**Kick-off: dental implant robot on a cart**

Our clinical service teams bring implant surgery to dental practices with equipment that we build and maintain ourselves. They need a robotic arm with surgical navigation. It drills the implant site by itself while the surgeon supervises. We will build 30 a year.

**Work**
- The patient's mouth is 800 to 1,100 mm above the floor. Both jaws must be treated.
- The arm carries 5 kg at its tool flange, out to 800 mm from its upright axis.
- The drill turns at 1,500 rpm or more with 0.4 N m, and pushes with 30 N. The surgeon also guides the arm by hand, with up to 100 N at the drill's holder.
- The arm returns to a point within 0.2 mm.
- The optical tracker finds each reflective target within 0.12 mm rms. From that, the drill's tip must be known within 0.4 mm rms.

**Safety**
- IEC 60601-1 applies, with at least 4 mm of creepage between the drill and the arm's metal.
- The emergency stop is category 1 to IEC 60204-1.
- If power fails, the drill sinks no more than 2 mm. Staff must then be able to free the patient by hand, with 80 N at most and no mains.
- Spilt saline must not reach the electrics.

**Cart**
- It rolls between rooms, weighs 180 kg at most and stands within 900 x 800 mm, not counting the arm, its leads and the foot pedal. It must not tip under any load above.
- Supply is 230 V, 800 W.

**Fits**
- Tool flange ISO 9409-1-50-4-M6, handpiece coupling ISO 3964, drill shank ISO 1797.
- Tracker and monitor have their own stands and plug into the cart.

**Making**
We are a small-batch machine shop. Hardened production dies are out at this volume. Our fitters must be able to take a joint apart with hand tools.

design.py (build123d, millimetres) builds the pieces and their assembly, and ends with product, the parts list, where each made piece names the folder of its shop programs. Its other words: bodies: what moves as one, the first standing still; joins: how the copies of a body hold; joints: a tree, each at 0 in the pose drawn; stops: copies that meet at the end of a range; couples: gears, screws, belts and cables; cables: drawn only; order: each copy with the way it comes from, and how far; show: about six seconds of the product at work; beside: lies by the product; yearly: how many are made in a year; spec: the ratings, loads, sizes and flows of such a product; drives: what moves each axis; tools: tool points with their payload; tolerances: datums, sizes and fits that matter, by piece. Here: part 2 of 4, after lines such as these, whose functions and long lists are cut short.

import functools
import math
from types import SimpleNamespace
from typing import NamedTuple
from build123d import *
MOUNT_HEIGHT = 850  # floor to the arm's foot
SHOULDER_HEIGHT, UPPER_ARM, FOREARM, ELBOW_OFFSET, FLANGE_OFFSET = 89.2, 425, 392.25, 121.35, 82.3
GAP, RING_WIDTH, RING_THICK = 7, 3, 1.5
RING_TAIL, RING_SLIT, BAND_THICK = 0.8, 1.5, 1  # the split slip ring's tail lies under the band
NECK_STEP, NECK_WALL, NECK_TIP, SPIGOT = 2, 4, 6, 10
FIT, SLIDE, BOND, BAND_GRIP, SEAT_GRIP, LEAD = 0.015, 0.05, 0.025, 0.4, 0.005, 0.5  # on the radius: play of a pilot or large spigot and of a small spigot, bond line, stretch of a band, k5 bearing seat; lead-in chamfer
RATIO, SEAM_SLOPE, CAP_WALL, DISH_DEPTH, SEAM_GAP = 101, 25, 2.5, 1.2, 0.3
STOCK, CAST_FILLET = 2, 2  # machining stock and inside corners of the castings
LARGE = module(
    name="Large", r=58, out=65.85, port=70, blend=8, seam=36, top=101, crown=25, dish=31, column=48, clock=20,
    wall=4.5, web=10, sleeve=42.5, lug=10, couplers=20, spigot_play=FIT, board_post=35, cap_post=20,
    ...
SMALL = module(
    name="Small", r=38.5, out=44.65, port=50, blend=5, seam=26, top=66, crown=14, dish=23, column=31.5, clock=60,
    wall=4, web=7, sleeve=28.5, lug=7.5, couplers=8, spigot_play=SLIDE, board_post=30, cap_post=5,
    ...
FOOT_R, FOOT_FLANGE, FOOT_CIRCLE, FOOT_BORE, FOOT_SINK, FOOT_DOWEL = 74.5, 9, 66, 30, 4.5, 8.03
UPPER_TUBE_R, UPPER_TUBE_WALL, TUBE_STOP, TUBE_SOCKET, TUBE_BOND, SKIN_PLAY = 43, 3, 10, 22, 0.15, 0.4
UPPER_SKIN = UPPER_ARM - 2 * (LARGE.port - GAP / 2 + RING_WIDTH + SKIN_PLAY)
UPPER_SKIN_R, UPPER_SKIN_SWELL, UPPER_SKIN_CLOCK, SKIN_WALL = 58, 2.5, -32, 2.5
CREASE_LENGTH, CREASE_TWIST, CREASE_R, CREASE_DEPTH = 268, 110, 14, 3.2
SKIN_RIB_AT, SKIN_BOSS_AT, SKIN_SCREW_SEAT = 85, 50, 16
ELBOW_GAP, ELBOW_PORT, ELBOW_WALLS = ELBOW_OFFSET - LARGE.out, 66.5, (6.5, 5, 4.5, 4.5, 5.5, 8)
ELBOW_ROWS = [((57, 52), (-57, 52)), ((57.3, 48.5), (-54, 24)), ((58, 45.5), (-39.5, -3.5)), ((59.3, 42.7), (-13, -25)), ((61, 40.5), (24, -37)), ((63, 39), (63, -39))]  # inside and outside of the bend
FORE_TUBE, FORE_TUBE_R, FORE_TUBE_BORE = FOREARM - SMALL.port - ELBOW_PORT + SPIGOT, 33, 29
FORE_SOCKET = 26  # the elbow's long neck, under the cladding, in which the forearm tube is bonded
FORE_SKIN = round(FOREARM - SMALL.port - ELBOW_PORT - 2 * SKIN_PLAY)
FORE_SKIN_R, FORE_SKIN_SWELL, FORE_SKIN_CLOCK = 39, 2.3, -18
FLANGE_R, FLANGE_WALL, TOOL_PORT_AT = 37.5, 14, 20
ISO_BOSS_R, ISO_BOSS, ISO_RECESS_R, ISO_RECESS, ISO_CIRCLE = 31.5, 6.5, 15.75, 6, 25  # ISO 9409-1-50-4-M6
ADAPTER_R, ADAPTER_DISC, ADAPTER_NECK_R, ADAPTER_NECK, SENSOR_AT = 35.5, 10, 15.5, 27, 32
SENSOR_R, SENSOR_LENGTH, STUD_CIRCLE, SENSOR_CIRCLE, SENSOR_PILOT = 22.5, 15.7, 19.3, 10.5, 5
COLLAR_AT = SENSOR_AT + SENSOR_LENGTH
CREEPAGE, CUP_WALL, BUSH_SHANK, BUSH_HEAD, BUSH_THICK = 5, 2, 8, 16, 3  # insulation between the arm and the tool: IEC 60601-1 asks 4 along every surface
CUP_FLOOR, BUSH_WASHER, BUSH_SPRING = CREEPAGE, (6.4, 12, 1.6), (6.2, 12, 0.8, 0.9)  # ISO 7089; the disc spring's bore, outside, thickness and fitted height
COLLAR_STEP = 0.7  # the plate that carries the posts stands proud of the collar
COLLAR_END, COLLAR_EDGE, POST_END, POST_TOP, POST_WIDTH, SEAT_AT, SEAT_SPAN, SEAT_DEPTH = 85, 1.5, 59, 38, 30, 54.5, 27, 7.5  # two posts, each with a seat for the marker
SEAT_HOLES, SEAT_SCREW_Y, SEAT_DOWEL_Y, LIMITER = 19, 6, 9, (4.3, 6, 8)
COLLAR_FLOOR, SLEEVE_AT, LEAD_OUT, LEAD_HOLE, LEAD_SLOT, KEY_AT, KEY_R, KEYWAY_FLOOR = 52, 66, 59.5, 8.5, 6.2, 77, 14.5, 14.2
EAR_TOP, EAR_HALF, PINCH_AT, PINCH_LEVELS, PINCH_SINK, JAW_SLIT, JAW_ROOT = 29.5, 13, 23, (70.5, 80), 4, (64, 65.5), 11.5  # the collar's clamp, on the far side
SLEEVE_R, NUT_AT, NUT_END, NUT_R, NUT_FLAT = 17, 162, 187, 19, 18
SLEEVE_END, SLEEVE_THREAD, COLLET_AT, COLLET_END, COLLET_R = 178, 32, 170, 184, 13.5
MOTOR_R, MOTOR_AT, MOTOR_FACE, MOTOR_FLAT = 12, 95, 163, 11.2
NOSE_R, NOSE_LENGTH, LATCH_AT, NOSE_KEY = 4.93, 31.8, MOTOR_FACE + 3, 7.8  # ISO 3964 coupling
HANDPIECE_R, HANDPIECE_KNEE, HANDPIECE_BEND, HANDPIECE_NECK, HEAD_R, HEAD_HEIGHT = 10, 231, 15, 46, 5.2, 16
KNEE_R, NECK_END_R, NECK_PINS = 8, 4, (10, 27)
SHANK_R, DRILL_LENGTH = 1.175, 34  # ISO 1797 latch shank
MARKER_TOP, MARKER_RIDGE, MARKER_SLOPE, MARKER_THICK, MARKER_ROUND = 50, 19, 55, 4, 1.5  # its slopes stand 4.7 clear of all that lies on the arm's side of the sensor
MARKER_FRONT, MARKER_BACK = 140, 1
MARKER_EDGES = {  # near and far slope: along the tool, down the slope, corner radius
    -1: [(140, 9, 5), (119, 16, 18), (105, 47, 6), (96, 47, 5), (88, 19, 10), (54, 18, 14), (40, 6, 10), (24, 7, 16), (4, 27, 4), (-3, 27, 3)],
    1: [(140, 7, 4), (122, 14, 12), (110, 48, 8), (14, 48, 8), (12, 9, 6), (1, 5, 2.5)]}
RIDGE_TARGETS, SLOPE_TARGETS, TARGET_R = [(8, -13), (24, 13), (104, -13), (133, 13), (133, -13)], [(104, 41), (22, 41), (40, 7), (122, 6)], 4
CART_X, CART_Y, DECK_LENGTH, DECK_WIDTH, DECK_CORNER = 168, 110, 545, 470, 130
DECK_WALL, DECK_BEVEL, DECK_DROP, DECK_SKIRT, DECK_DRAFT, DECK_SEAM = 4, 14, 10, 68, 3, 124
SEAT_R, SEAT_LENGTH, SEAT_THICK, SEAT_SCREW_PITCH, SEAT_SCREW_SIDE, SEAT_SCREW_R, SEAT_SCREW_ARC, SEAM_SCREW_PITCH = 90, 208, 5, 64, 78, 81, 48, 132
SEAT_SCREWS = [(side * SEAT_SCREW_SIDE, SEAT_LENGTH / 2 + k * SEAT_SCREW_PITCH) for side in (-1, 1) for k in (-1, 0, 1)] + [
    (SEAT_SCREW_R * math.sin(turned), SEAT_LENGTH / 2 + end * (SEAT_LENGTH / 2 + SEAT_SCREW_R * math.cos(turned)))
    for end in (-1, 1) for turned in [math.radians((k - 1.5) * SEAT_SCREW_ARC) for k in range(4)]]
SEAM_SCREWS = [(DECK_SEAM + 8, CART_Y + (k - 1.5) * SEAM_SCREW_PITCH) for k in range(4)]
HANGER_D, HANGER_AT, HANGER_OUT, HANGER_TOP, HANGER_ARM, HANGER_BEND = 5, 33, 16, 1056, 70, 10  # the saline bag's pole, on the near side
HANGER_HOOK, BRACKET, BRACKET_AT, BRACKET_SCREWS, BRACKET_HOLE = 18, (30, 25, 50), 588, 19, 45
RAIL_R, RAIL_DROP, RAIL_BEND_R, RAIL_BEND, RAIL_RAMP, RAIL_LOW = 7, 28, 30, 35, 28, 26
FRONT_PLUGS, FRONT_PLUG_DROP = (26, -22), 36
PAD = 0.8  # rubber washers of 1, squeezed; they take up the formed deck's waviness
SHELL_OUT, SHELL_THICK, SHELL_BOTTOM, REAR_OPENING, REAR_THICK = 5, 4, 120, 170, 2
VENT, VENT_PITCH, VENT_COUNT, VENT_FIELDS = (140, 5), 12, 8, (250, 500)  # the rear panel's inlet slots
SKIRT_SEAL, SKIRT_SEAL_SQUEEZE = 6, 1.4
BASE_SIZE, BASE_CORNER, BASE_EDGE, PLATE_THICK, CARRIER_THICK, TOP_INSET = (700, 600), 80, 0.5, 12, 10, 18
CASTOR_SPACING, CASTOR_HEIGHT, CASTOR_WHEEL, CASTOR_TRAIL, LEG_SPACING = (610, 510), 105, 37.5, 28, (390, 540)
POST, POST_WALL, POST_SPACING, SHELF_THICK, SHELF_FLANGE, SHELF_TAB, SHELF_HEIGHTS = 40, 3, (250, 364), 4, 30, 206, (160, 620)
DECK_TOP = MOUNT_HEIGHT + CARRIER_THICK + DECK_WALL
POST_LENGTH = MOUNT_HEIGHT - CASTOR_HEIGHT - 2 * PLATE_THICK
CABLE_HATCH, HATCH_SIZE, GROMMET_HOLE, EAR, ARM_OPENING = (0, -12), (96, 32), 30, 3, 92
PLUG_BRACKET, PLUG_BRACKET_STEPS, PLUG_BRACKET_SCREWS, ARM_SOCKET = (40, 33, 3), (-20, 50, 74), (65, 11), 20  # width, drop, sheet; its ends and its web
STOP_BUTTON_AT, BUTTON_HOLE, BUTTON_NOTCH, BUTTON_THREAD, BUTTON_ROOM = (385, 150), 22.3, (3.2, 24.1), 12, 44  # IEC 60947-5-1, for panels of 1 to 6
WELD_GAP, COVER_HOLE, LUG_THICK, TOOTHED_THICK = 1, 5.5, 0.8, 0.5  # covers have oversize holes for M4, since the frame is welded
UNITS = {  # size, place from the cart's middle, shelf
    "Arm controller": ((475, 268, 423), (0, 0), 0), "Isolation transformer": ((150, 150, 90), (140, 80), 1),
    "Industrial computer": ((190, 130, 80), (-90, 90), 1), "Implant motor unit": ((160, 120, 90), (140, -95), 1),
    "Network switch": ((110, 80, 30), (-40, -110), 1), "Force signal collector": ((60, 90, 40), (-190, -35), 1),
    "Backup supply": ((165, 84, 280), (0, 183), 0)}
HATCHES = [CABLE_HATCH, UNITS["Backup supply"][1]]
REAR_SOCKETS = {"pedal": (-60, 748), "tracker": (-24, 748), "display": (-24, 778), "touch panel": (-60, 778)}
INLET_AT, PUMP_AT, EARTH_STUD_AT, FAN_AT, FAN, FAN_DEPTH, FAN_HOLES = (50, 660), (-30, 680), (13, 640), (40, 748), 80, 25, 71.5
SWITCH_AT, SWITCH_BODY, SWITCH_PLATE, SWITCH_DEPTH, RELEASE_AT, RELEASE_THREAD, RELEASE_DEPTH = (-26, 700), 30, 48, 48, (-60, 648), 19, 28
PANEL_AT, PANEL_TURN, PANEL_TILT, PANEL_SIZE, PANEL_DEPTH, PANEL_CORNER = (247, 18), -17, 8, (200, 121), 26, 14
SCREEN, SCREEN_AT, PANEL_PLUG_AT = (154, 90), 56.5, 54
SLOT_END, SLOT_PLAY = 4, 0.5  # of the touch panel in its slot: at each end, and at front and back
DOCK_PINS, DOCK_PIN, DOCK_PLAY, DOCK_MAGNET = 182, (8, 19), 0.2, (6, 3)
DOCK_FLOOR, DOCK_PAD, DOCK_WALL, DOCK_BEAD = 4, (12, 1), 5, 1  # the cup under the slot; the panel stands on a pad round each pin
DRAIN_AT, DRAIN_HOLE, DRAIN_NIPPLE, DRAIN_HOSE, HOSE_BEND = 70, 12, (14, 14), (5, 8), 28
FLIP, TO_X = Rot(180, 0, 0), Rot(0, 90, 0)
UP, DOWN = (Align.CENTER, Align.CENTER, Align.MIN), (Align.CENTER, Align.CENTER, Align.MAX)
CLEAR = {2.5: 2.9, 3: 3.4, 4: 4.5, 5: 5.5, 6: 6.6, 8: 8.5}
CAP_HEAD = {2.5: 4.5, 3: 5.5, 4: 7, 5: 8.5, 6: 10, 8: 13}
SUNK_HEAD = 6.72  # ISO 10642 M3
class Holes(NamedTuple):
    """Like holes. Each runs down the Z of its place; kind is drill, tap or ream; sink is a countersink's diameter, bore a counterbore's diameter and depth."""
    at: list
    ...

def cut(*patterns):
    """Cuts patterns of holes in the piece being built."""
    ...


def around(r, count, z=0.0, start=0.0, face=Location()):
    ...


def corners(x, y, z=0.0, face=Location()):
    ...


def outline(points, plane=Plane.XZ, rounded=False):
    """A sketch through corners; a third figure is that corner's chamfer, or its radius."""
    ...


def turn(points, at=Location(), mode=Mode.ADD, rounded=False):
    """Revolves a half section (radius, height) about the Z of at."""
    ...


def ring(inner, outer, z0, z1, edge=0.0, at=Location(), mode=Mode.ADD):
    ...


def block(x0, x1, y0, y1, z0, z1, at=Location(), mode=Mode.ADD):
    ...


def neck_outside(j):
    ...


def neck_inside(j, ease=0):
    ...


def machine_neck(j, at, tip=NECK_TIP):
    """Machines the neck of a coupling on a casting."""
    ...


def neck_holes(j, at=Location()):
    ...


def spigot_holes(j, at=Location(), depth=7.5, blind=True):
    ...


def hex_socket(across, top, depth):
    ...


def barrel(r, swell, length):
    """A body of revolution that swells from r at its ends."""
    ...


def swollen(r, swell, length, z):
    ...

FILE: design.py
def crease(grow):
    """The helical scoop of the upper arm's cladding, which runs out at both ends."""
    with BuildPart() as scoop:
        for t in [k / 6 - 1 for k in range(13)]:
            z, depth = t * CREASE_LENGTH / 2, (CREASE_DEPTH + 0.4) * (1 - t ** 6) - 0.4
            centre = Vector(swollen(UPPER_SKIN_R, UPPER_SKIN_SWELL, UPPER_SKIN, z) + CREASE_R - depth, 0, z).rotate(Axis.Z, t * CREASE_TWIST / 2)
            with BuildSketch(Plane(centre)):
                Circle(CREASE_R + grow)
        loft()
    return scoop.part


def skin_screw_places(x):
    return [Pos(x, i * SKIN_BOSS_AT, k * SKIN_RIB_AT) * TO_X for i in (-1, 1) for k in (-1, 1)]


def upper_skin(screws):
    with BuildPart() as part:
        add(barrel(UPPER_SKIN_R, UPPER_SKIN_SWELL, UPPER_SKIN))
        cut(screws)
        add(crease(0), mode=Mode.SUBTRACT)
        with BuildPart(mode=Mode.SUBTRACT):
            add(barrel(UPPER_SKIN_R - SKIN_WALL, UPPER_SKIN_SWELL, UPPER_SKIN + 2))
            add(crease(SKIN_WALL - 0.5), mode=Mode.SUBTRACT)
            for side in (-1, 1):
                ring(UPPER_TUBE_R, 70, side * SKIN_RIB_AT - 1.5, side * SKIN_RIB_AT + 1.5, mode=Mode.SUBTRACT)
            with Locations(*skin_screw_places(0)):
                Cylinder(5.5, 100, mode=Mode.SUBTRACT)
        for end in (Location(), FLIP):
            ring(0, LARGE.neck + RING_TAIL + 0.1, UPPER_SKIN / 2 - 7, UPPER_SKIN, at=end, mode=Mode.SUBTRACT)
        split(bisect_by=Plane.YZ.offset(SEAM_GAP / 2), keep=Keep.TOP)
    return part.part


def make_upper_arm_front_cladding():
    return upper_skin(Holes([p * FLIP for p in skin_screw_places(0)], 2.4, 12))


def make_upper_arm_back_cladding():
    return upper_skin(Holes(skin_screw_places(50), CLEAR[3], 50, bore=(7, 50 - SKIN_SCREW_SEAT)))


ELBOW_NECKS = [(LARGE, Pos(0, 0, ELBOW_GAP), NECK_TIP), (SMALL, Pos(ELBOW_PORT, 0, 0) * TO_X, FORE_SOCKET)]


def elbow_loft(walls):
    with BuildPart() as body:
        for ((x0, z0), (x1, z1)), wall in zip(ELBOW_ROWS, walls):
            across = Vector(x1 - x0, 0, z1 - z0)
            with BuildSketch(Plane(((x0 + x1) / 2, 0, (z0 + z1) / 2), x_dir=-across, z_dir=across.cross(Vector(0, 1, 0)))):
                Circle(across.length / 2 - wall)
        loft()
    return body.part


def elbow_body(over):
    with BuildPart() as body:
        add(elbow_loft([0] * len(ELBOW_ROWS)))
        for (j, at, tip), (inside, outside) in zip(ELBOW_NECKS, (ELBOW_ROWS[0], ELBOW_ROWS[-1])):
            ring(0, math.dist(inside, outside) / 2, -GAP / 2, tip + over, at=at)
    return body.part


def elbow_room(over):
    with BuildPart() as room:
        add(elbow_loft(ELBOW_WALLS))
        for j, at, tip in ELBOW_NECKS:
            ring(0, j.spigot - STOCK, -GAP / 2, tip + over, at=at)
    return room.part


def make_elbow():
    with BuildPart() as part:
        add(elbow_body(1))
        add(elbow_room(2), mode=Mode.SUBTRACT)
        for j, at, tip in ELBOW_NECKS:
            machine_neck(j, at, tip)
            cut(neck_holes(j, at))
    return part.part


FORE_HALVES = [Rot(0, 0, 90 + FORE_SKIN_CLOCK) * half for half in (Location(), Rot(0, 180, 0))]
FORE_SKIN_AT = -GAP / 2


def fore_screw_places(r):
    return [Rot(0, 0, 70) * Pos(r, 0, side * SKIN_RIB_AT) * TO_X for side in (-1, 1)]


def forearm_tube_holes():
    wall = FORE_TUBE_R - FORE_TUBE_BORE + 0.5
    return [*(spigot_holes(SMALL, Pos(0, 0, side * (FORE_TUBE - SPIGOT) / 2), wall, False) for side in (-1, 1)),
            Holes([Pos(0, 0, FORE_SKIN_AT) * half * p for half in FORE_HALVES for p in fore_screw_places(FORE_TUBE_R)], 3, wall, "tap")]


FORE_SHOULDERS = [side * (FORE_TUBE / 2 - SPIGOT / 2 - tip - 1) for side, tip in ((-1, FORE_SOCKET), (1, NECK_TIP))]


def make_forearm_tube():
    end, seat, (root, wrist) = FORE_TUBE / 2, SMALL.spigot - SLIDE, FORE_SHOULDERS
    with BuildPart() as part:
        turn([(FORE_TUBE_BORE, -end), (seat, -end, LEAD), (seat, root), (FORE_TUBE_R, root), (FORE_TUBE_R, wrist), (seat, wrist), (seat, end, LEAD), (FORE_TUBE_BORE, end)])
        cut(*forearm_tube_holes())
    return part.part


FORE_SCREW_R = FORE_TUBE_R + 7


def make_forearm_cladding():
    with BuildPart() as part:
        add(barrel(FORE_SKIN_R, FORE_SKIN_SWELL, FORE_SKIN))
        with BuildPart(mode=Mode.SUBTRACT):
            add(barrel(FORE_SKIN_R - 2.2, FORE_SKIN_SWELL, FORE_SKIN + 2))
            for side in (-1, 1):
                ring(FORE_TUBE_R, 50, side * SKIN_RIB_AT - 4.5, side * SKIN_RIB_AT + 4.5, mode=Mode.SUBTRACT)
        split(bisect_by=Plane.YZ.offset(SEAM_GAP), keep=Keep.TOP)
        cut(Holes(fore_screw_places(FORE_SCREW_R), CLEAR[3], 8, sink=SUNK_HEAD))
    return part.part


FLANGE_GAP = Pos(0, 0, SMALL.out - FLANGE_OFFSET) * FLIP


def tool_flange_holes():
    return {"screws": Holes(around(ISO_CIRCLE, 4, 0, 45), 6, FLANGE_WALL, "tap"), "dowel": Holes(around(ISO_CIRCLE, 1), 6, FLANGE_WALL, "ream"), "neck": neck_holes(SMALL, FLANGE_GAP),
            "port": Holes([Pos(FLANGE_R, 0, -TOOL_PORT_AT) * TO_X], 8, FLANGE_R - SMALL.spigot + 2, "tap")}


def make_tool_flange():  # ISO 9409-1-50-4-M6
    j, gap = SMALL, SMALL.out - FLANGE_OFFSET
    neck = [(r, gap - z, *edge) for r, z, *edge in neck_outside(j) + neck_inside(j)]
    with BuildPart() as part:
        turn([(0, -ISO_RECESS), (ISO_RECESS_R, -ISO_RECESS), (ISO_RECESS_R, 0, LEAD), (ISO_BOSS_R - FIT, 0, LEAD), (ISO_BOSS_R - FIT, -ISO_BOSS), (FLANGE_R, -ISO_BOSS, 1),
              (FLANGE_R, gap + GAP / 2), *neck, (j.spigot - 1.5, gap + SPIGOT / 2), (j.spigot - 1.5, -FLANGE_WALL), (0, -FLANGE_WALL)])
        cut(*tool_flange_holes().values())
    return part.part


def tool_port_plug():
    """Blanks the flange's side port, which this tool doesn't use."""
    with BuildPart() as part:
        turn([(0, -6), (4, -6, LEAD), (4, 0), (5, 0), (5, 7, 1), (0, 7)])
        hex_socket(4, 7, 4)
    return part.part


# ======== End effector
CUP_EDGE, BUSH_TOP = LEAD - ISO_BOSS, ADAPTER_DISC + BUSH_THICK
ADAPTER_SKIRT = CUP_EDGE + CREEPAGE


def insulating_cup_holes():
    return [Holes(around(ISO_CIRCLE, 4, CUP_FLOOR, 45), BUSH_SHANK + 0.2, CUP_FLOOR), Holes(around(ISO_CIRCLE, 1, CUP_FLOOR), 6.2, CUP_FLOOR)]


def make_insulating_cup():  # with the four bushes and a ceramic dowel, it parts the drill from the arm's metal
    outside, rim = ISO_BOSS_R + CUP_WALL - FIT, ADAPTER_SKIRT - 0.2
    with BuildPart() as part:
        turn([(10, 0), (ISO_BOSS_R, 0), (ISO_BOSS_R, CUP_EDGE, LEAD), (ADAPTER_R, CUP_EDGE), (ADAPTER_R, rim), (outside, rim), (outside, CUP_FLOOR, LEAD), (10, CUP_FLOOR)])
        cut(*insulating_cup_holes())
    return part.part


def insulating_bush():
    with BuildPart() as part:
        turn([(3.1, 0.2), (BUSH_SHANK / 2, 0.2), (BUSH_SHANK / 2, ADAPTER_DISC), (BUSH_HEAD / 2, ADAPTER_DISC), (BUSH_HEAD / 2, BUSH_TOP), (3.1, BUSH_TOP)])
    return part.part


def disc_spring(bore, outside, thick, height):
    """As fitted: its rim on the washer, its eye under the screw's head."""
    eye, rim = bore / 2, outside / 2
    with BuildPart() as part:
        turn([(eye, height - thick), (rim - 0.8, 0), (rim, 0), (rim, thick), (eye + 0.8, height), (eye, height)])
    return part.part


def sensor_adapter_holes():
    return {"screws": Holes(around(ISO_CIRCLE, 4, SENSOR_AT, 45), BUSH_SHANK + 0.2, SENSOR_AT - CUP_FLOOR, bore=(BUSH_HEAD + 0.5, SENSOR_AT - ADAPTER_NECK + 1)),
            "studs": Holes(around(STUD_CIRCLE, 4, SENSOR_AT), CLEAR[3], SENSOR_AT - ADAPTER_NECK),
            "dowel": Holes(around(ISO_CIRCLE, 1, CUP_FLOOR, 0, FLIP), 6.03, ADAPTER_DISC - CUP_FLOOR, "ream")}


def make_sensor_adapter():
    bore = ISO_BOSS_R + CUP_WALL
    with BuildPart() as part:
        turn([(SENSOR_PILOT + FIT, CUP_FLOOR), (bore, CUP_FLOOR), (bore, ADAPTER_SKIRT, LEAD), (ADAPTER_R, ADAPTER_SKIRT), (ADAPTER_R, ADAPTER_DISC, LEAD), (ADAPTER_NECK_R, ADAPTER_DISC),
              (ADAPTER_NECK_R, ADAPTER_NECK), (SENSOR_R, ADAPTER_NECK), (SENSOR_R, SENSOR_AT, LEAD), (SENSOR_PILOT + FIT, SENSOR_AT, LEAD)])
        cut(*sensor_adapter_holes().values())
    return part.part


SENSOR_THREADS = Holes(around(SENSOR_CIRCLE, 4, COLLAR_AT, 45), 3, 7, "tap")
SENSOR_LEAD = Rot(0, 0, 115) * Pos(SENSOR_R, 0, SENSOR_AT + 7) * TO_X


def force_sensor():
    with BuildPart() as part:
        ring(0, SENSOR_R, SENSOR_AT, COLLAR_AT, LEAD)
        ring(SENSOR_R - 1, SENSOR_R + 1, COLLAR_AT - 4, COLLAR_AT - 3.3, mode=Mode.SUBTRACT)
        ring(0, SENSOR_PILOT, SENSOR_AT - 2, COLLAR_AT + 2, 0.3)
        with Locations(*around(STUD_CIRCLE, 4, SENSOR_AT)):
            Cylinder(1.5, 9, align=DOWN)
        ring(0, 3, -1, 3, at=SENSOR_LEAD)
        cut(SENSOR_THREADS)
    return part.part


def marker_screw_places(x):
    return [Pos(x, -side * SEAT_SCREW_Y, SEAT_AT + side * SEAT_HOLES / 2) * TO_X for side in (-1, 1)]


def marker_dowel_places(x):
    return [Pos(x, side * SEAT_DOWEL_Y, SEAT_AT + side * SEAT_HOLES / 2) * TO_X for side in (-1, 1)]


def pinch_screw_places(x):
    return [Pos(x, PINCH_AT, z) * Rot(0, math.copysign(90, x), 0) for z in PINCH_LEVELS]


LEAD_EXIT = Pos(0, EAR_TOP, LEAD_OUT) * Rot(-90, 0, 0)
SEAT_BACK, SEAT_FRONT = SEAT_AT - SEAT_SPAN / 2, SEAT_AT + SEAT_SPAN / 2


def collar_holes():
    """The lower seat is the upper one turned half round: the marker stands there when the drill points up, for the upper jaw."""
    ear, lower = EAR_HALF - LEAD_SLOT / 2, lambda places: [Rot(0, 0, 180) * at for at in places]
    return {"sensor": Holes(around(SENSOR_CIRCLE, 4, COLLAR_FLOOR, 45), CLEAR[3], COLLAR_FLOOR - COLLAR_AT),
            "pilot": Holes([Pos(0, 0, COLLAR_FLOOR)], 2 * (SENSOR_PILOT + FIT), COLLAR_FLOOR - COLLAR_AT, "ream"),
            "upper screws": Holes(marker_screw_places(POST_TOP), 4, SEAT_DEPTH, "tap"), "upper dowels": Holes(marker_dowel_places(POST_TOP), 3.02, SEAT_DEPTH, "ream"),
            "lower screws": Holes(lower(marker_screw_places(POST_TOP)), 4, SEAT_DEPTH, "tap"), "lower dowels": Holes(lower(marker_dowel_places(POST_TOP)), 3.02, SEAT_DEPTH, "ream"),
            "key": Holes([Pos(SENSOR_R, 0, KEY_AT) * TO_X], 3, SENSOR_R - SLEEVE_R + 0.5, "ream"),
            "lead": Holes([LEAD_EXIT], LEAD_HOLE, EAR_TOP - SLEEVE_R + 3),
            "pinch threads": Holes(pinch_screw_places(EAR_HALF), 4, ear, "tap"),
            "pinch heads": Holes(pinch_screw_places(-EAR_HALF), CLEAR[4], ear, bore=(CAP_HEAD[4] + 0.5, PINCH_SINK))}


def collar_section(posts):
    r = SENSOR_R + COLLAR_STEP * posts
    with BuildSketch() as sketch:
        Circle(r)
        with Locations((0, EAR_TOP / 2)):
            RectangleRounded(2 * EAR_HALF, EAR_TOP, 2)
        if posts:
            RectangleRounded(2 * POST_TOP, POST_WIDTH, 2)
        fillet([v for v in sketch.vertices() if abs(Vector(v).length - r) < 0.01 and abs(v.Y) > 0.01], 3.2)
    return sketch.sketch


def seat_section():
    with BuildSketch() as sketch:
        RectangleRounded(2 * POST_TOP, POST_WIDTH, 2)
        Rectangle(2 * (POST_TOP - SEAT_DEPTH), 2 * POST_WIDTH, mode=Mode.SUBTRACT)
    return sketch.sketch


def make_clamp_collar():
    with BuildPart() as part:
        extrude(Plane.XY.offset(COLLAR_AT) * collar_section(False), COLLAR_END - COLLAR_AT)
        chamfer(part.edges().group_by(Axis.Z)[-1], COLLAR_EDGE)
        extrude(Plane.XY.offset(COLLAR_AT) * collar_section(True), POST_END - COLLAR_AT)
        extrude(Plane.XY.offset(SEAT_BACK) * seat_section(), SEAT_SPAN)
        turn([(0, COLLAR_FLOOR), (SLEEVE_R - 2, COLLAR_FLOOR), (SLEEVE_R - 2, SLEEVE_AT), (SLEEVE_R, SLEEVE_AT), (SLEEVE_R, COLLAR_END - LEAD), (SLEEVE_R + LEAD, COLLAR_END), (0, COLLAR_END)], mode=Mode.SUBTRACT)
        # The clamp's slot is also the way by which the motor's lead is laid in; the cross slit frees the two jaws.
        block(-LEAD_SLOT / 2, LEAD_SLOT / 2, 0, EAR_TOP + 1, LEAD_OUT, COLLAR_END, mode=Mode.SUBTRACT)
        block(-SENSOR_R, SENSOR_R, JAW_ROOT, EAR_TOP + 1, *JAW_SLIT, mode=Mode.SUBTRACT)
        cut(*collar_holes().values())
    return part.part


MOTOR_SCREW_AT = Rot(0, 0, 90) * Pos(0, 0, MOTOR_AT + 25) * TO_X
MOTOR_SCREW = Holes([MOTOR_SCREW_AT * Pos(0, 0, SLEEVE_R)], 4, SLEEVE_R - MOTOR_R + 0.5, "tap")


def sleeve_keyway():
    """Runs over the collar's dowel, and sets the drill's direction about the tool's axis"""
    with BuildSketch(Plane.YZ.offset(KEYWAY_FLOOR)) as sketch:
        with Locations((0, SLEEVE_AT)):
            SlotCenterToCenter(2 * (KEY_AT + 1 - SLEEVE_AT), 3 + 2 * FIT, rotation=90)
    return sketch.sketch


def make_holder_sleeve():
    thread, guide = SLEEVE_THREAD / 2, HANDPIECE_R + 0.2
    with BuildPart() as part:
        turn([(MOTOR_R + 0.02, SLEEVE_AT, LEAD), (SLEEVE_R - FIT, SLEEVE_AT, LEAD), (SLEEVE_R - FIT, NUT_AT + 2), (thread, NUT_AT + 2), (thread, SLEEVE_END, 0.7), (COLLET_R, SLEEVE_END),
              (guide, COLLET_AT - 1), (guide, MOTOR_FACE), (MOTOR_R + 0.02, MOTOR_FACE)])
        extrude(sleeve_keyway(), SLEEVE_R, mode=Mode.SUBTRACT)
        cut(MOTOR_SCREW)
    return part.part


COLLET_SLIT = 1.5


def make_collet():
    slope = (COLLET_R - HANDPIECE_R - 0.2) / (SLEEVE_END - COLLET_AT + 1)
    with BuildPart() as part:
        turn([(HANDPIECE_R, COLLET_AT + 2), (COLLET_R - slope * (SLEEVE_END - COLLET_AT - 2), COLLET_AT + 2), (COLLET_R, SLEEVE_END), (COLLET_R, COLLET_END), (HANDPIECE_R, COLLET_END)])
        block(0, COLLET_R + 1, -COLLET_SLIT / 2, COLLET_SLIT / 2, COLLET_AT, COLLET_END, mode=Mode.SUBTRACT)
    return part.part


NUT_FLATS = 8


def make_collet_nut():
    thread = SLEEVE_THREAD / 2
    with BuildPart() as part:
        turn([(SLEEVE_R + 0.2, NUT_AT), (NUT_R, NUT_AT, LEAD), (NUT_R, NUT_END, 3), (HANDPIECE_R + 0.5, NUT_END), (HANDPIECE_R + 0.5, COLLET_END), (thread, COLLET_END),
              (thread, NUT_AT + 6), (SLEEVE_R + 0.2, NUT_AT + 5)])
        with Locations(*around(NUT_FLAT + 2, NUT_FLATS, NUT_AT + 4)):
            Box(4, 20, NUT_END - NUT_AT, align=UP, mode=Mode.SUBTRACT)
    return part.part


def micromotor():
    with BuildPart() as part:
        turn([(0, MOTOR_AT), (MOTOR_R, MOTOR_AT, 1), (MOTOR_R, MOTOR_FACE, 0.3), (NOSE_R, MOTOR_FACE), (NOSE_R, MOTOR_FACE + NOSE_LENGTH, LEAD), (2.05, MOTOR_FACE + NOSE_LENGTH),
              (2.05, MOTOR_FACE), (7.05, MOTOR_FACE - 5), (7.05, MOTOR_AT + 15), (0, MOTOR_AT + 15)])
        ring(NOSE_R - 0.5, NOSE_R + 1, LATCH_AT - 0.05, LATCH_AT + 1.55, mode=Mode.SUBTRACT)
        ring(0, 1, MOTOR_FACE - 1, MOTOR_FACE + 2.5, at=Pos(NOSE_KEY, 0, 0))
        block(-6, 6, -6, 6, MOTOR_FLAT, MOTOR_R, MOTOR_SCREW_AT, Mode.SUBTRACT)
    return part.part


DOG_AT = MOTOR_FACE + NOSE_LENGTH - 8
DOG_WIDTH, DOG_DEPTH, DOG_PLAY, DOG_END_PLAY = 1.2, 3, 0.1, 0.3  # the handpiece's dog in the motor's slot, with its play on each side and along the axis


def micromotor_rotor():
    with BuildPart() as part:
        turn([(0, MOTOR_AT + 15.05), (7, MOTOR_AT + 15.05), (7, MOTOR_FACE - 5.05), (2, MOTOR_FACE - 0.05), (2, DOG_AT + DOG_DEPTH), (0, DOG_AT + DOG_DEPTH)])
        block(-DOG_WIDTH / 2 - DOG_PLAY, DOG_WIDTH / 2 + DOG_PLAY, -3, 3, DOG_AT - DOG_END_PLAY, DOG_AT + DOG_DEPTH, mode=Mode.SUBTRACT)
    return part.part


def handpiece_shaft():
    with BuildPart() as part:
        ring(0, 1.95, DOG_AT + DOG_DEPTH + DOG_END_PLAY, HANDPIECE_KNEE - 0.5)
        ring(0, 3, HANDPIECE_KNEE - 20, HANDPIECE_KNEE - 14)
        block(-DOG_WIDTH / 2, DOG_WIDTH / 2, -1.8, 1.8, DOG_AT, DOG_AT + DOG_DEPTH + 1)
    return part.part


KNEE = Pos(0, 0, HANDPIECE_KNEE) * Rot(0, HANDPIECE_BEND, 0)
HEAD = KNEE * Pos(0, 0, HANDPIECE_NECK) * TO_X


def neck_shaft():
    with BuildPart() as part:
        ring(0, 1.5, 0.6, HANDPIECE_NECK - 3.6)
        ring(0, 2.5, 10, 14)
    return part.part


def handpiece():
    grip, mitre = NUT_END + 6, KNEE * Rot(0, -HANDPIECE_BEND / 2, 0)
    with BuildPart() as part:
        for sections in ([(Pos(0, 0, grip), HANDPIECE_R), (Pos(0, 0, grip + 16), 9), (mitre, KNEE_R)], [(mitre, KNEE_R), (KNEE * Pos(0, 0, 24), 5.8), (KNEE * Pos(0, 0, HANDPIECE_NECK - 1), NECK_END_R)]):
            for at, r in sections:
                with BuildSketch(Plane(at)):
                    Circle(r)
            loft()
        ring(KNEE_R - 0.4, HANDPIECE_R, -0.2, 0.2, at=mitre, mode=Mode.SUBTRACT)  # the seam between grip and neck
        for z in NECK_PINS:
            ring(0, 0.7, KNEE_R - 0.6 - (KNEE_R - NECK_END_R) * z / HANDPIECE_NECK, HANDPIECE_R, at=KNEE * Pos(0, 0, z) * Rot(0, 0, -100) * TO_X, mode=Mode.SUBTRACT)
        ring(0, HANDPIECE_R, MOTOR_FACE, grip)
        turn([(0, -HEAD_HEIGHT / 2), (HEAD_R - 0.6, -HEAD_HEIGHT / 2, 1), (HEAD_R, HEAD_HEIGHT / 2, 2), (0, HEAD_HEIGHT / 2)], HEAD, rounded=True)
        ring(3, 3.3, HEAD_HEIGHT / 2 - 0.5, HEAD_HEIGHT, at=HEAD, mode=Mode.SUBTRACT)  # round the chuck's button
        ring(0, NOSE_R + 0.02, MOTOR_FACE, MOTOR_FACE + NOSE_LENGTH + 0.2, mode=Mode.SUBTRACT)
        ring(NOSE_R - 0.4, NOSE_R + 1, LATCH_AT, LATCH_AT + 1.5)
        ring(0, 1.05, MOTOR_FACE, MOTOR_FACE + 3, at=Pos(NOSE_KEY, 0, 0), mode=Mode.SUBTRACT)
        ring(0, 2, MOTOR_FACE, HANDPIECE_KNEE - 0.45, mode=Mode.SUBTRACT)
        ring(0, 1.55, 0.55, HANDPIECE_NECK - 3.55, at=KNEE, mode=Mode.SUBTRACT)
        ring(0, 2.55, 9.95, 14.05, at=KNEE, mode=Mode.SUBTRACT)
        ring(0, 3.05, HANDPIECE_KNEE - 20.05, HANDPIECE_KNEE - 13.95, mode=Mode.SUBTRACT)
        ring(0, 2.25, -HEAD_HEIGHT / 2, 6.05, at=HEAD, mode=Mode.SUBTRACT)
        ring(0, 3.25, -2.05, 0.05, at=HEAD, mode=Mode.SUBTRACT)
    return part.part


def chuck():
    with BuildPart() as part:
        ring(0, 2.2, -HEAD_HEIGHT / 2, 6)
        ring(0, 3.2, -2, 0)
        with BuildPart(mode=Mode.SUBTRACT):
            ring(0, SHANK_R, -HEAD_HEIGHT / 2, 4)
            block(0.6, 2, -2, 2, 1.3, 4, mode=Mode.SUBTRACT)
            ring(0.8, 2, 2.3, 3, mode=Mode.SUBTRACT)
    return part.part


def drill():
    tip = 4 - DRILL_LENGTH
    with BuildPart() as part:
        turn([(0, tip), (1.1, tip + 0.7), (1.1, tip + 16), (1.6, tip + 17), (1.6, tip + 20), (SHANK_R, tip + 20), (SHANK_R, 4), (0, 4)])
        block(0.6, 2, -2, 2, 1.3, 4, mode=Mode.SUBTRACT)
        ring(0.72, 2, 2.25, 3.05, mode=Mode.SUBTRACT)
        for angle in (0, 180):
            ring(0, 0.7, tip, tip + 14, at=Rot(0, 0, angle) * Pos(1.05, 0, 0), mode=Mode.SUBTRACT)
    return part.part


def marker_slope(side):
    """The outer face of one slope of the marker's roof: X along the tool, Y down the slope, Z outward on side -1."""
    lean = math.radians(MARKER_SLOPE)
    down = Vector(-math.sin(lean), side * math.cos(lean), 0)
    return Plane((MARKER_TOP, side * MARKER_RIDGE, 0), x_dir=(0, 0, 1), z_dir=Vector(0, 0, 1).cross(down))

def target_places():
    return [Pos(MARKER_TOP, y, z) * TO_X for z, y in RIDGE_TARGETS] + [marker_slope(1).location * Pos(*at) * FLIP for at in SLOPE_TARGETS]


def marker_dowel_holes():
    return Holes([at * FLIP for at in marker_dowel_places(POST_TOP)], 2.96, 8, "ream", blind=True)


def marker_wing(side):
    """One slope, with its free edges rounded."""
    slope = marker_slope(side)
    with BuildPart() as wing:
        extrude(outline([(MARKER_FRONT, 0), *MARKER_EDGES[side], (MARKER_BACK, 0)], slope, rounded=True), MARKER_THICK, dir=slope.z_dir * side)
        fillet([e for face in wing.faces().filter_by(slope) for e in face.edges() if slope.to_local_coords(e.center()).Y > 0.1], MARKER_ROUND)
    return wing.part


def make_marker():
    foot = [(POST_TOP, POST_WIDTH / 2), (POST_TOP + MARKER_THICK, POST_WIDTH / 2), (MARKER_TOP - 2, MARKER_RIDGE - 2)]
    with BuildPart() as part:
        add([marker_wing(side) for side in MARKER_EDGES])
        block(MARKER_TOP - MARKER_THICK, MARKER_TOP, -MARKER_RIDGE, MARKER_RIDGE, MARKER_BACK, MARKER_FRONT)
        extrude(outline(foot + [(x, -y) for x, y in foot[::-1]], Plane.XY.offset(SEAT_AT)), SEAT_SPAN / 2, both=True)
        depth = MARKER_TOP - POST_TOP
        cut(Holes(marker_screw_places(MARKER_TOP), LIMITER[1] + 0.3, depth, bore=(7.6, depth - LIMITER[2])), marker_dowel_holes(), Holes(target_places(), 2 * TARGET_R + 0.3, 1))
    return part.part


def target():
    with BuildPart() as part:
        ring(0, TARGET_R, -1, 0)
    return part.part


# ======== Cart: X and Y from its middle
ARM_AT = Pos(-CART_X, -CART_Y, 0)
PANEL = ARM_AT * Pos(*PANEL_AT, 0) * Rot(0, 0, PANEL_TURN)
PANEL_FACE = Rot(90 - PANEL_TILT, 0, 0)
SIDES = [Rot(0, 0, 90 * k) * Pos((DECK_WIDTH if k % 2 else DECK_LENGTH) / 2, 0, 0) for k in range(4)]  # rear, far, front, near; X points out


def plan(grow, z=0.0):
    """The cart's outline, grown all round."""
    with BuildSketch() as sketch:
        RectangleRounded(DECK_LENGTH + 2 * grow, DECK_WIDTH + 2 * grow, DECK_CORNER + grow)
    return Pos(0, 0, z) * sketch.sketch


def skirt_place(side, along, drop):
    """A place on the deck's drafted skirt, Z outward."""
    return SIDES[side] * Pos((drop - DECK_DROP) * math.tan(math.radians(DECK_DRAFT)), along, -drop) * Rot(0, 90 - DECK_DRAFT, 0)


def deck_body(inset, depth=DECK_SKIRT):
    bevel, draft = math.atan2(DECK_DROP, DECK_BEVEL), math.radians(DECK_DRAFT)
    knee = DECK_DROP + inset * (math.cos(draft) - math.sin(bevel)) / math.cos(bevel + draft)
    skirt = lambda drop: (drop - DECK_DROP) * math.tan(draft) - inset / math.cos(draft)
    with BuildPart() as body:
        loft([plan(skirt(depth), -depth), plan(skirt(knee), -knee), plan(-DECK_BEVEL - inset * math.tan(bevel / 2), -inset)], ruled=True)
        fillet([e for e in body.edges() if e.bounding_box().min.Z > -knee - 0.1 and e.bounding_box().size.Z < 0.1], 8 - inset)
    return body.part


DOCK_SEAT, DOCK_RIM = DOCK_FLOOR + DOCK_PAD[1], CARRIER_THICK - DOCK_BEAD  # above the top plate
SLOT_DEPTH, PANEL_FOOT = DECK_WALL + CARRIER_THICK - DOCK_SEAT, PANEL_DEPTH / math.cos(math.radians(PANEL_TILT))
DOCK = PANEL * Pos(0, PANEL_FOOT / 2, 0)
DRAIN = DOCK * Pos(DRAIN_AT, 0, 0)


def dock_outline(grow=0.0, play=SLOT_PLAY):
    """The slot in which the touch panel stands, grown all round."""
    with BuildSketch() as sketch:
        RectangleRounded(PANEL_SIZE[0] + 2 * (SLOT_END + grow), PANEL_FOOT + 2 * (play + grow), 3.5 + grow)
    return sketch.sketch


def panel_slot():
    return DOCK * dock_outline(play=2 * SLOT_PLAY)


def deck_screw_places(points, z):
    return [ARM_AT * Pos(x, y, z) for x, y in points]


def rail_screw_places(half, end):
    """On the side half (-1 near, 1 far), toward the end (-1 front, 1 rear)."""
    return [skirt_place(2 - half, -half * end * 110, RAIL_DROP), skirt_place(1 - end, half * end * 95, RAIL_DROP)]


def deck_holes(end):
    rails = Holes([p for half in (-1, 1) for p in rail_screw_places(half, end)], CLEAR[4], DECK_WALL)
    if end < 0:
        return [rails, Holes(deck_screw_places(SEAT_SCREWS, 0), CLEAR[3], DECK_WALL), *(Holes([skirt_place(2, -y, FRONT_PLUG_DROP)], d + 0.2, DECK_WALL) for y, d in zip(FRONT_PLUGS, (14, 10)))]
    return [rails, Holes(deck_screw_places(SEAM_SCREWS, 0), CLEAR[3], DECK_WALL, sink=SUNK_HEAD)]


BUTTON = ARM_AT * Pos(*STOP_BUTTON_AT)
NOTCH_END = BUTTON_NOTCH[1] - BUTTON_HOLE / 2


def button_notch():
    """Takes the stop button's key; the cutter's round end lies beyond the standard's size."""
    with BuildSketch() as sketch:
        with Locations(BUTTON * Pos(NOTCH_END / 2, 0)):
            SlotCenterToCenter(NOTCH_END, BUTTON_NOTCH[0])
    return sketch.sketch


def deck_skin():
    with BuildPart() as skin:
        add(deck_body(0))
        add(deck_body(DECK_WALL, DECK_SKIRT + 1), mode=Mode.SUBTRACT)
    return skin.part


def deck_half(end):
    with BuildPart() as part:
        add(deck_skin())
        split(bisect_by=Plane.YZ.offset(DECK_SEAM - CART_X + end * SEAM_GAP), keep=Keep.TOP if end > 0 else Keep.BOTTOM)
        cut(*deck_holes(end))
        if end < 0:
            cut(Holes([ARM_AT], 2 * FOOT_R + 2, DECK_WALL))
        else:
            extrude(panel_slot(), -DECK_WALL, mode=Mode.SUBTRACT)
            extrude(button_notch(), -DECK_WALL, mode=Mode.SUBTRACT)
            cut(Holes([BUTTON], BUTTON_HOLE, DECK_WALL))
    return part.part


def make_front_deck():
    return deck_half(-1)


def make_rear_deck():
    return deck_half(1)


def seam_bead():
    with BuildPart() as part:
        add(deck_skin())
        block(-SEAM_GAP, SEAM_GAP, -DECK_WIDTH, DECK_WIDTH, -DECK_SKIRT, 0, ARM_AT * Pos(DECK_SEAM, CART_Y), Mode.INTERSECT)
    return part.part


def seat_cover_holes():
    return [Holes([Pos(x, y, SEAT_THICK) for x, y in SEAT_SCREWS], CLEAR[3], SEAT_THICK, sink=SUNK_HEAD)]


SEAT_EDGE = 3


def seat_outline():
    with BuildSketch() as sketch:
        with Locations((0, SEAT_LENGTH / 2)):
            SlotCenterToCenter(SEAT_LENGTH, 2 * SEAT_R, rotation=90)
    return sketch.sketch


def make_seat_cover():
    with BuildPart() as part:
        extrude(seat_outline(), SEAT_THICK)
        chamfer(part.edges().group_by(Axis.Z)[-1], SEAT_EDGE)
        cut(*seat_cover_holes(), Holes([Pos(0, 0, SEAT_THICK)], 2 * LARGE.r + 1, SEAT_THICK))
    return part.part


def make_deck_carrier():
    with BuildPart() as part:
        extrude(plan(-TOP_INSET), CARRIER_THICK)
        extrude(DOCK * dock_outline(DOCK_WALL + 1), CARRIER_THICK, mode=Mode.SUBTRACT)
        cut(Holes([ARM_AT * Pos(0, 0, CARRIER_THICK)], 2 * FOOT_R + 2, CARRIER_THICK), Holes([BUTTON * Pos(0, 0, CARRIER_THICK)], BUTTON_ROOM, CARRIER_THICK),
            *carrier_holes())
    return part.part


def carrier_holes():
    return [Holes(deck_screw_places(SEAT_SCREWS + SEAM_SCREWS, CARRIER_THICK), CLEAR[3], CARRIER_THICK)]


def dock_pin_places(z):
    return [Pos(side * DOCK_PINS / 2, 0, z) for side in (-1, 1)]


def dock_cup_holes():
    return {"screws": Holes([at * FLIP for at in dock_pin_places(0)], 4, 12, "tap", blind=True), "drain": Holes([Pos(DRAIN_AT, 0, 0) * FLIP], 6, DOCK_FLOOR, "tap")}


def make_dock_cup():
    """Catches what is spilt into the slot. Its two pins are one with it and are tapped blind from below, so the drain is its only opening."""
    with BuildPart() as part:
        extrude(dock_outline(DOCK_WALL), DOCK_RIM)
        extrude(Plane.XY.offset(DOCK_FLOOR) * dock_outline(), DOCK_RIM, mode=Mode.SUBTRACT)
        for at in dock_pin_places(DOCK_FLOOR):
            turn([(0, 0), (DOCK_PAD[0] / 2, 0), (DOCK_PAD[0] / 2, DOCK_PAD[1]), (DOCK_PIN[0] / 2, DOCK_PAD[1]), (DOCK_PIN[0] / 2, DOCK_PAD[1] + DOCK_PIN[1], 1), (0, DOCK_PAD[1] + DOCK_PIN[1])], at)
        cut(*dock_cup_holes().values())
    return part.part


def dock_bead():
    with BuildPart() as part:
        with BuildSketch():
            add(dock_outline(DOCK_WALL))
            add(dock_outline(SLOT_PLAY), mode=Mode.SUBTRACT)
        extrude(amount=DOCK_BEAD)
    return part.part


def drain_nipple():  # without its barbs
    body, barb = DRAIN_NIPPLE
    with BuildPart() as part:
        turn([(1.75, DOCK_FLOOR), (3, DOCK_FLOOR), (3, -body), (DRAIN_HOSE[0] / 2 + 0.25, -body), (DRAIN_HOSE[0] / 2 + 0.25, -body - barb, 0.4), (1.75, -body - barb)])
        with BuildSketch():
            RegularPolygon(4, 6, major_radius=False)
            Circle(1.75, mode=Mode.SUBTRACT)
        extrude(amount=-body)
    return part.part


DRAIN_OUT = Pos(DECK_LENGTH / 2 - DECK_CORNER, DECK_CORNER - DECK_WIDTH / 2) * Rot(0, 0, -45) * Pos(DECK_CORNER - 1, 0)  # between the shelves' corner and the near shell


def drain_hose():
    start, out = DRAIN.position + Vector(0, 0, MOUNT_HEIGHT - DRAIN_NIPPLE[0]), DRAIN_OUT.position
    with BuildPart() as part:
        with BuildLine() as line:
            FilletPolyline(start, start - Vector(0, 0, 45), out + Vector(0, 0, start.Z - 95), out + Vector(0, 0, CASTOR_HEIGHT - 10), radius=HOSE_BEND)
        with BuildSketch(Plane(start)):
            Circle(DRAIN_HOSE[1] / 2)
            Circle(DRAIN_HOSE[0] / 2, mode=Mode.SUBTRACT)
        sweep(path=line.wire())
    return part.part


PLUG_BRACKET_AT = Rot(0, 0, 135) * Pos(0, 0, -PLATE_THICK)


def plug_bracket_screw_places(z):
    return [Pos(PLUG_BRACKET_SCREWS[0], side * PLUG_BRACKET_SCREWS[1], z) * FLIP for side in (-1, 1)]


def make_plug_bracket():
    """Holds the arm's socket under the top plate, so that the arm cable pulls on the frame."""
    (width, drop, t), (near, web, far) = PLUG_BRACKET, PLUG_BRACKET_STEPS
    section = [(near, -drop), (web + t, -drop, 2 * t), (web + t, -t, t), (far, -t), (far, 0), (web, 0, 2 * t), (web, t - drop, t), (near, t - drop)]
    with BuildPart() as part:
        extrude(outline(section, rounded=True), width / 2, both=True)
        cut(Holes([Pos(0, 0, t - drop)], ARM_SOCKET + 0.2, t), Holes(plug_bracket_screw_places(-t), CLEAR[4], t))
    return part.part


def top_plate_holes():
    top = PLATE_THICK
    return {"bolts": Holes([ARM_AT * p for p in around(FOOT_CIRCLE, 4, top)], 8, top, "tap"), "dowels": Holes([ARM_AT * p for p in around(FOOT_CIRCLE, 2, top, 45)], 8, top, "ream"),
            "deck": Holes(deck_screw_places(SEAT_SCREWS + SEAM_SCREWS, top), 3, top, "tap"),
            "plug bracket": Holes([ARM_AT * PLUG_BRACKET_AT * p * FLIP for p in plug_bracket_screw_places(2 * top)], 4, top, "tap"),
            "dock": Holes([DOCK * p for p in dock_pin_places(top)], CLEAR[4], top), "dock switch": Holes([DOCK * Pos(0, 0, top)], 8, top, "tap")}


def make_top_plate():
    with BuildPart() as part:
        with BuildSketch():
            add(plan(-TOP_INSET))
            for at, d in ((ARM_AT, ARM_OPENING), (BUTTON, BUTTON_ROOM), (DRAIN, DRAIN_HOLE)):
                with Locations(at):
                    Circle(d / 2, mode=Mode.SUBTRACT)
        extrude(amount=PLATE_THICK)
        cut(*top_plate_holes().values())
    return part.part


def base_plate_holes():
    return {"castors": Holes(corners(*CASTOR_SPACING, PLATE_THICK), 12, PLATE_THICK, "tap"), "legs": Holes(corners(*LEG_SPACING, PLATE_THICK), 16, PLATE_THICK, "tap"),
            "drain": Holes([DRAIN_OUT * Pos(0, 0, PLATE_THICK)], DRAIN_HOSE[1] + 0.5, PLATE_THICK)}


def base_outline():
    with BuildSketch() as sketch:
        RectangleRounded(*BASE_SIZE, BASE_CORNER)
    return sketch.sketch


def make_base_plate():  # also the ballast
    with BuildPart() as part:
        extrude(base_outline(), PLATE_THICK)
        chamfer(part.edges().filter_by(Axis.Z, reverse=True), BASE_EDGE)
        cut(*base_plate_holes().values())
    return part.part


POST_VENT = Holes([Pos(POST / 2, 0, POST_LENGTH / 2) * TO_X], 6, POST_WALL)


def make_post():
    with BuildPart() as part:
        with BuildSketch():
            RectangleRounded(POST, POST, 2 * POST_WALL)
            RectangleRounded(POST - 2 * POST_WALL, POST - 2 * POST_WALL, POST_WALL, mode=Mode.SUBTRACT)
        extrude(amount=POST_LENGTH)
        cut(POST_VENT)
    return part.part


def ear_places(name, z):
    (length, _, _), at, _ = UNITS[name]
    return [Pos(at[0] + side * (length / 2 + 9), at[1], z) for side in (-1, 1)]


SHELL_SCREWS = {0: (-94, -60, 60, 94), 1: (-90, 90), 2: (-20, 20), 3: (-90, 90)}  # along each side
SHELL_SCREW_DROP = SHELF_FLANGE - 10


def shell_screw_place(side, along, out, z):
    return SIDES[side] * Pos(SHELL_OUT + out, along, z - SHELL_SCREW_DROP) * TO_X


def bracket_screw_places(out, z):
    return [shell_screw_place(3, HANGER_AT + side * BRACKET_SCREWS / 2, out, z) for side in (-1, 1)]


def shelf_holes():
    return [Holes([p for name in UNITS for p in ear_places(name, 0)], 4, SHELF_THICK, "tap"),
            Holes([shell_screw_place(side, along, 0, 0) for side, row in SHELL_SCREWS.items() for along in row] + bracket_screw_places(0, 0), 4, SHELF_THICK, "tap")]


def shelf_floor():
    with BuildSketch() as sketch:
        add(plan(SHELL_OUT - 3 * SHELF_THICK))
        with Locations(*corners(*[apart + WELD_GAP - 0.2 for apart in POST_SPACING])):  # the posts are drawn in against these holes' inner edges for welding
            RectangleRounded(POST + WELD_GAP, POST + WELD_GAP, 2 * POST_WALL, mode=Mode.SUBTRACT)
        with Locations(ARM_AT):
            Circle(GROMMET_HOLE / 2, mode=Mode.SUBTRACT)
        with Locations(*HATCHES):
            SlotOverall(*HATCH_SIZE, mode=Mode.SUBTRACT)
    return sketch.sketch


def make_shelf():
    t, out = SHELF_THICK, SHELL_OUT
    with BuildPart() as part:
        extrude(shelf_floor(), -t)
        flange = [(out - 4 * t, 0), (out, 0, 2 * t), (out, -SHELF_FLANGE), (out - t, -SHELF_FLANGE), (out - t, -t, t), (out - 4 * t, -t)]
        for side in SIDES:
            extrude(side * outline(flange, rounded=True), SHELF_TAB / 2, both=True)
        cut(*shelf_holes())
    return part.part


RAIL_OUT = (RAIL_DROP - DECK_DROP) * math.tan(math.radians(DECK_DRAFT)) + (RAIL_R + PAD) * math.cos(math.radians(DECK_DRAFT))
RAIL_Z = (RAIL_R + PAD) * math.sin(math.radians(DECK_DRAFT)) - RAIL_DROP
DIP_RUN = 2 * RAIL_BEND_R * math.sin(math.radians(RAIL_BEND)) + RAIL_RAMP * math.cos(math.radians(RAIL_BEND))
DIP = 2 * RAIL_BEND_R * (1 - math.cos(math.radians(RAIL_BEND))) + RAIL_RAMP * math.sin(math.radians(RAIL_BEND))


def rail_start(half):
    """Start, heading and first bend's side of a rail, at the middle of the rear."""
    return Vector(DECK_LENGTH / 2 + RAIL_OUT, half * SEAM_GAP, RAIL_Z), Vector(0, half, 0), Vector(-1, 0, 0)


def rail_moves(half):
    straight, corner = DECK_WIDTH / 2 - DECK_CORNER, ("BEND", 90, DECK_CORNER + RAIL_OUT)
    return [("FEED", straight - SEAM_GAP), corner, ("FEED", DECK_LENGTH - 2 * DECK_CORNER), corner, ("FEED", straight - DIP_RUN - RAIL_LOW), ("TURN", -half * (90 + DECK_DRAFT)),
            ("BEND", RAIL_BEND, RAIL_BEND_R), ("FEED", RAIL_RAMP), ("TURN", 180), ("BEND", RAIL_BEND, RAIL_BEND_R), ("FEED", RAIL_LOW - SEAM_GAP)]


def rail_holes(half):
    return [Holes([p * Pos(0, 0, PAD) * FLIP for end in (-1, 1) for p in rail_screw_places(half, end)], 4, 10, "tap", blind=True)]


def rail(half):
    at, heading, toward = rail_start(half)
    with BuildPart() as part:
        for word, amount, *radius in rail_moves(half):
            section = Plane(at, x_dir=toward, z_dir=heading) * Face(Wire.make_circle(RAIL_R))
            if word == "FEED":
                extrude(section, amount)
                at += heading * amount
            elif word == "TURN":
                toward = toward.rotate(Axis((0, 0, 0), heading), amount)
            else:
                centre, spin = at + toward * radius[0], Axis((0, 0, 0), heading.cross(toward))
                add(Solid.revolve(section, amount, Axis(centre, spin.direction)))
                heading, toward = heading.rotate(spin, amount), toward.rotate(spin, amount)
                at = centre - toward * radius[0]
        cut(*rail_holes(half))
    return part.part


def make_near_rail():
    return rail(-1)


def make_far_rail():
    return rail(1)


SHELL_TOP = DECK_TOP + RAIL_Z - RAIL_R - 0.5
DIP_EDGE = [(RAIL_LOW + 13.5, SHELL_TOP - DIP), (RAIL_LOW + DIP_RUN - 4.5, SHELL_TOP)]  # from the front seam, height


def shell_screw_places(half):
    places = [shell_screw_place(side, along, SHELL_THICK, z) for z in SHELF_HEIGHTS for side, row in SHELL_SCREWS.items() for along in row]
    return [p for p in places if p.position.Y * half > 0 and (p.position.X < 0 or abs(p.position.Y) > REAR_OPENING / 2)]


NEAR_FACE = Plane((0, -DECK_WIDTH / 2 - SHELL_OUT - SHELL_THICK, 0), x_dir=(1, 0, 0), z_dir=(0, -1, 0)).location
PUMP = NEAR_FACE * Pos(*PUMP_AT)  # on the closed side, away from the vents and the mains inlet
PUMP_SCREWS, PUMP_LEAD_HOLE = [Pos(side * 36, 0) for side in (-1, 1)], 12


def shell_holes(half):
    near = [Holes(bracket_screw_places(SHELL_THICK, SHELF_HEIGHTS[1]), COVER_HOLE, SHELL_THICK), Holes([PUMP * at for at in PUMP_SCREWS], CLEAR[3], SHELL_THICK),
            Holes([PUMP], PUMP_LEAD_HOLE, SHELL_THICK)]
    return [Holes(shell_screw_places(half), COVER_HOLE, SHELL_THICK), *near * (half < 0)]


def shell(half):
    with BuildPart() as part:
        with BuildSketch(Plane.XY.offset(SHELL_BOTTOM)):
            add(plan(SHELL_OUT + SHELL_THICK))
            add(plan(SHELL_OUT), mode=Mode.SUBTRACT)
            with Locations((DECK_LENGTH / 2, 0)):
                Rectangle(50, REAR_OPENING, mode=Mode.SUBTRACT)
        extrude(amount=SHELL_TOP - SHELL_BOTTOM)
        extrude(outline([*DIP_EDGE, *[(-y, z) for y, z in DIP_EDGE[::-1]]], Plane.YZ), DECK_LENGTH, dir=(-1, 0, 0), mode=Mode.SUBTRACT)
        split(bisect_by=Plane((0, half * SEAM_GAP, 0), z_dir=(0, half, 0)), keep=Keep.TOP)
        cut(*shell_holes(half))
    return part.part


def make_near_shell():
    return shell(-1)


def make_far_shell():
    return shell(1)


def skirt_seal():
    """Fills the gutter between the deck's skirt and the top edge of the shells; drawn at its free thickness"""
    edge = [*DIP_EDGE, (DECK_WIDTH, SHELL_TOP)]
    edge = [(-y, z) for y, z in edge[::-1]] + edge
    with BuildPart() as part:
        extrude(plan(SHELL_OUT + SKIRT_SEAL_SQUEEZE, SHELL_TOP), -DIP - SKIRT_SEAL)
        with BuildPart(mode=Mode.INTERSECT):
            extrude(outline(edge + [(y, z - SKIRT_SEAL) for y, z in edge[::-1]], Plane.YZ), DECK_LENGTH, dir=(-1, 0, 0))
            block(0, DECK_LENGTH, -DECK_WIDTH, DECK_WIDTH, SHELL_TOP - SKIRT_SEAL, SHELL_TOP)
        add(Pos(0, 0, DECK_TOP) * deck_body(0, DECK_SKIRT + 1), mode=Mode.SUBTRACT)
    return part.part


HANGER = Pos(HANGER_AT, NEAR_FACE.position.Y, BRACKET_AT)  # the middle of the bracket's lower edge on the shell
HANGER_FOOT, HANGER_SCREW = Pos(0, -HANGER_OUT, BRACKET[2] - BRACKET_HOLE), Pos(0, -HANGER_OUT, BRACKET[2] - 12) * Rot(90, 0, 0)
HANGER_HEIGHT = HANGER_TOP - BRACKET_AT - HANGER_FOOT.position.Z


def hanger_bracket_holes():
    return [Holes([HANGER.inverse() * at for at in bracket_screw_places(SHELL_THICK + BRACKET[1], SHELF_HEIGHTS[1])], CLEAR[4], BRACKET[1]),
            Holes([HANGER_FOOT * Pos(0, 0, BRACKET_HOLE)], HANGER_D + 0.2, BRACKET_HOLE, blind=True),
            Holes([HANGER_SCREW * Pos(0, 0, BRACKET[1] - HANGER_OUT)], 4, BRACKET[1] - HANGER_OUT - HANGER_D / 2 + 0.5, "tap")]


def make_hanger_bracket():
    with BuildPart() as part:
        block(-BRACKET[0] / 2, BRACKET[0] / 2, -BRACKET[1], 0, 0, BRACKET[2])
        cut(*hanger_bracket_holes())
    return part.part


def make_bag_hanger():
    with BuildPart() as part:
        with BuildLine() as line:
            FilletPolyline((0, 0, 0), (0, 0, HANGER_HEIGHT), (HANGER_ARM, 0, HANGER_HEIGHT), (HANGER_ARM, 0, HANGER_HEIGHT + HANGER_BEND + HANGER_HOOK), radius=HANGER_BEND)
        with BuildSketch():
            Circle(HANGER_D / 2)
        sweep(path=line.wire())
        chamfer(part.edges().group_by(Axis.Z)[0] + part.edges().group_by(Axis.Z)[-1], LEAD)
    return part.part


REAR = Plane((DECK_LENGTH / 2 + SHELL_OUT, 0, 0), x_dir=(0, 1, 0), z_dir=(1, 0, 0)).location
REAR_SCREWS = [(y, z - SHELL_SCREW_DROP) for z in SHELF_HEIGHTS for y in SHELL_SCREWS[0][1:3]]
INLET_SCREWS = [(INLET_AT[0] + side * 20, INLET_AT[1]) for side in (-1, 1)]
SWITCH_SCREWS = [(SWITCH_AT[0] + side * 20, SWITCH_AT[1]) for side in (-1, 1)]
FAN_SCREWS = [(FAN_AT[0] + p.position.X, FAN_AT[1] + p.position.Y) for p in corners(FAN_HOLES, FAN_HOLES)]


def make_rear_panel():
    with BuildPart() as part:
        with BuildSketch():
            with Locations((0, (SHELL_TOP + SHELL_BOTTOM) / 2)):
                RectangleRounded(REAR_OPENING - 1, SHELL_TOP - SHELL_BOTTOM, 2)
            for places, d in ((REAR_SCREWS, COVER_HOLE), (INLET_SCREWS + SWITCH_SCREWS, CLEAR[3]), (FAN_SCREWS, CLEAR[4]), ([EARTH_STUD_AT], 4),
                              ([SWITCH_AT], SWITCH_BODY + 1), ([RELEASE_AT], RELEASE_THREAD + 0.2),
                              (list(REAR_SOCKETS.values())[:3], 14.2), ([REAR_SOCKETS["touch panel"]], 10.2)):
                with Locations(*places):
                    Circle(d / 2, mode=Mode.SUBTRACT)
            with Locations(INLET_AT):
                RectangleRounded(28, 48, 2, mode=Mode.SUBTRACT)
            with Locations(*[(0, level) for level in VENT_FIELDS]):
                with GridLocations(1, VENT_PITCH, 1, VENT_COUNT):
                    SlotOverall(*VENT, mode=Mode.SUBTRACT)
            for rise in range(-32, 33, 8):  # the fan's outlet
                with Locations((FAN_AT[0], FAN_AT[1] + rise)):
                    SlotOverall(2 * math.sqrt((FAN / 2 - 2) ** 2 - rise ** 2), VENT[1], mode=Mode.SUBTRACT)
        extrude(amount=REAR_THICK)
    return part.part


def panel_back_screw_places(z):
    return [Pos(side * (PANEL_SIZE[0] / 2 - 10), y, z) * FLIP for side in (-1, 1) for y in (32, PANEL_SIZE[1] - 16)]


PANEL_PLUG = Pos(PANEL_SIZE[0] / 2, PANEL_PLUG_AT, -PANEL_DEPTH / 2 - 1) * TO_X


def panel_face(inset, bottom):
    half, top = PANEL_SIZE[0] / 2 - inset, PANEL_SIZE[1] - inset
    return outline([(-half, bottom), (half, bottom), (half, top, PANEL_CORNER - inset), (-half, top, PANEL_CORNER - inset)], Plane.XY, rounded=True)
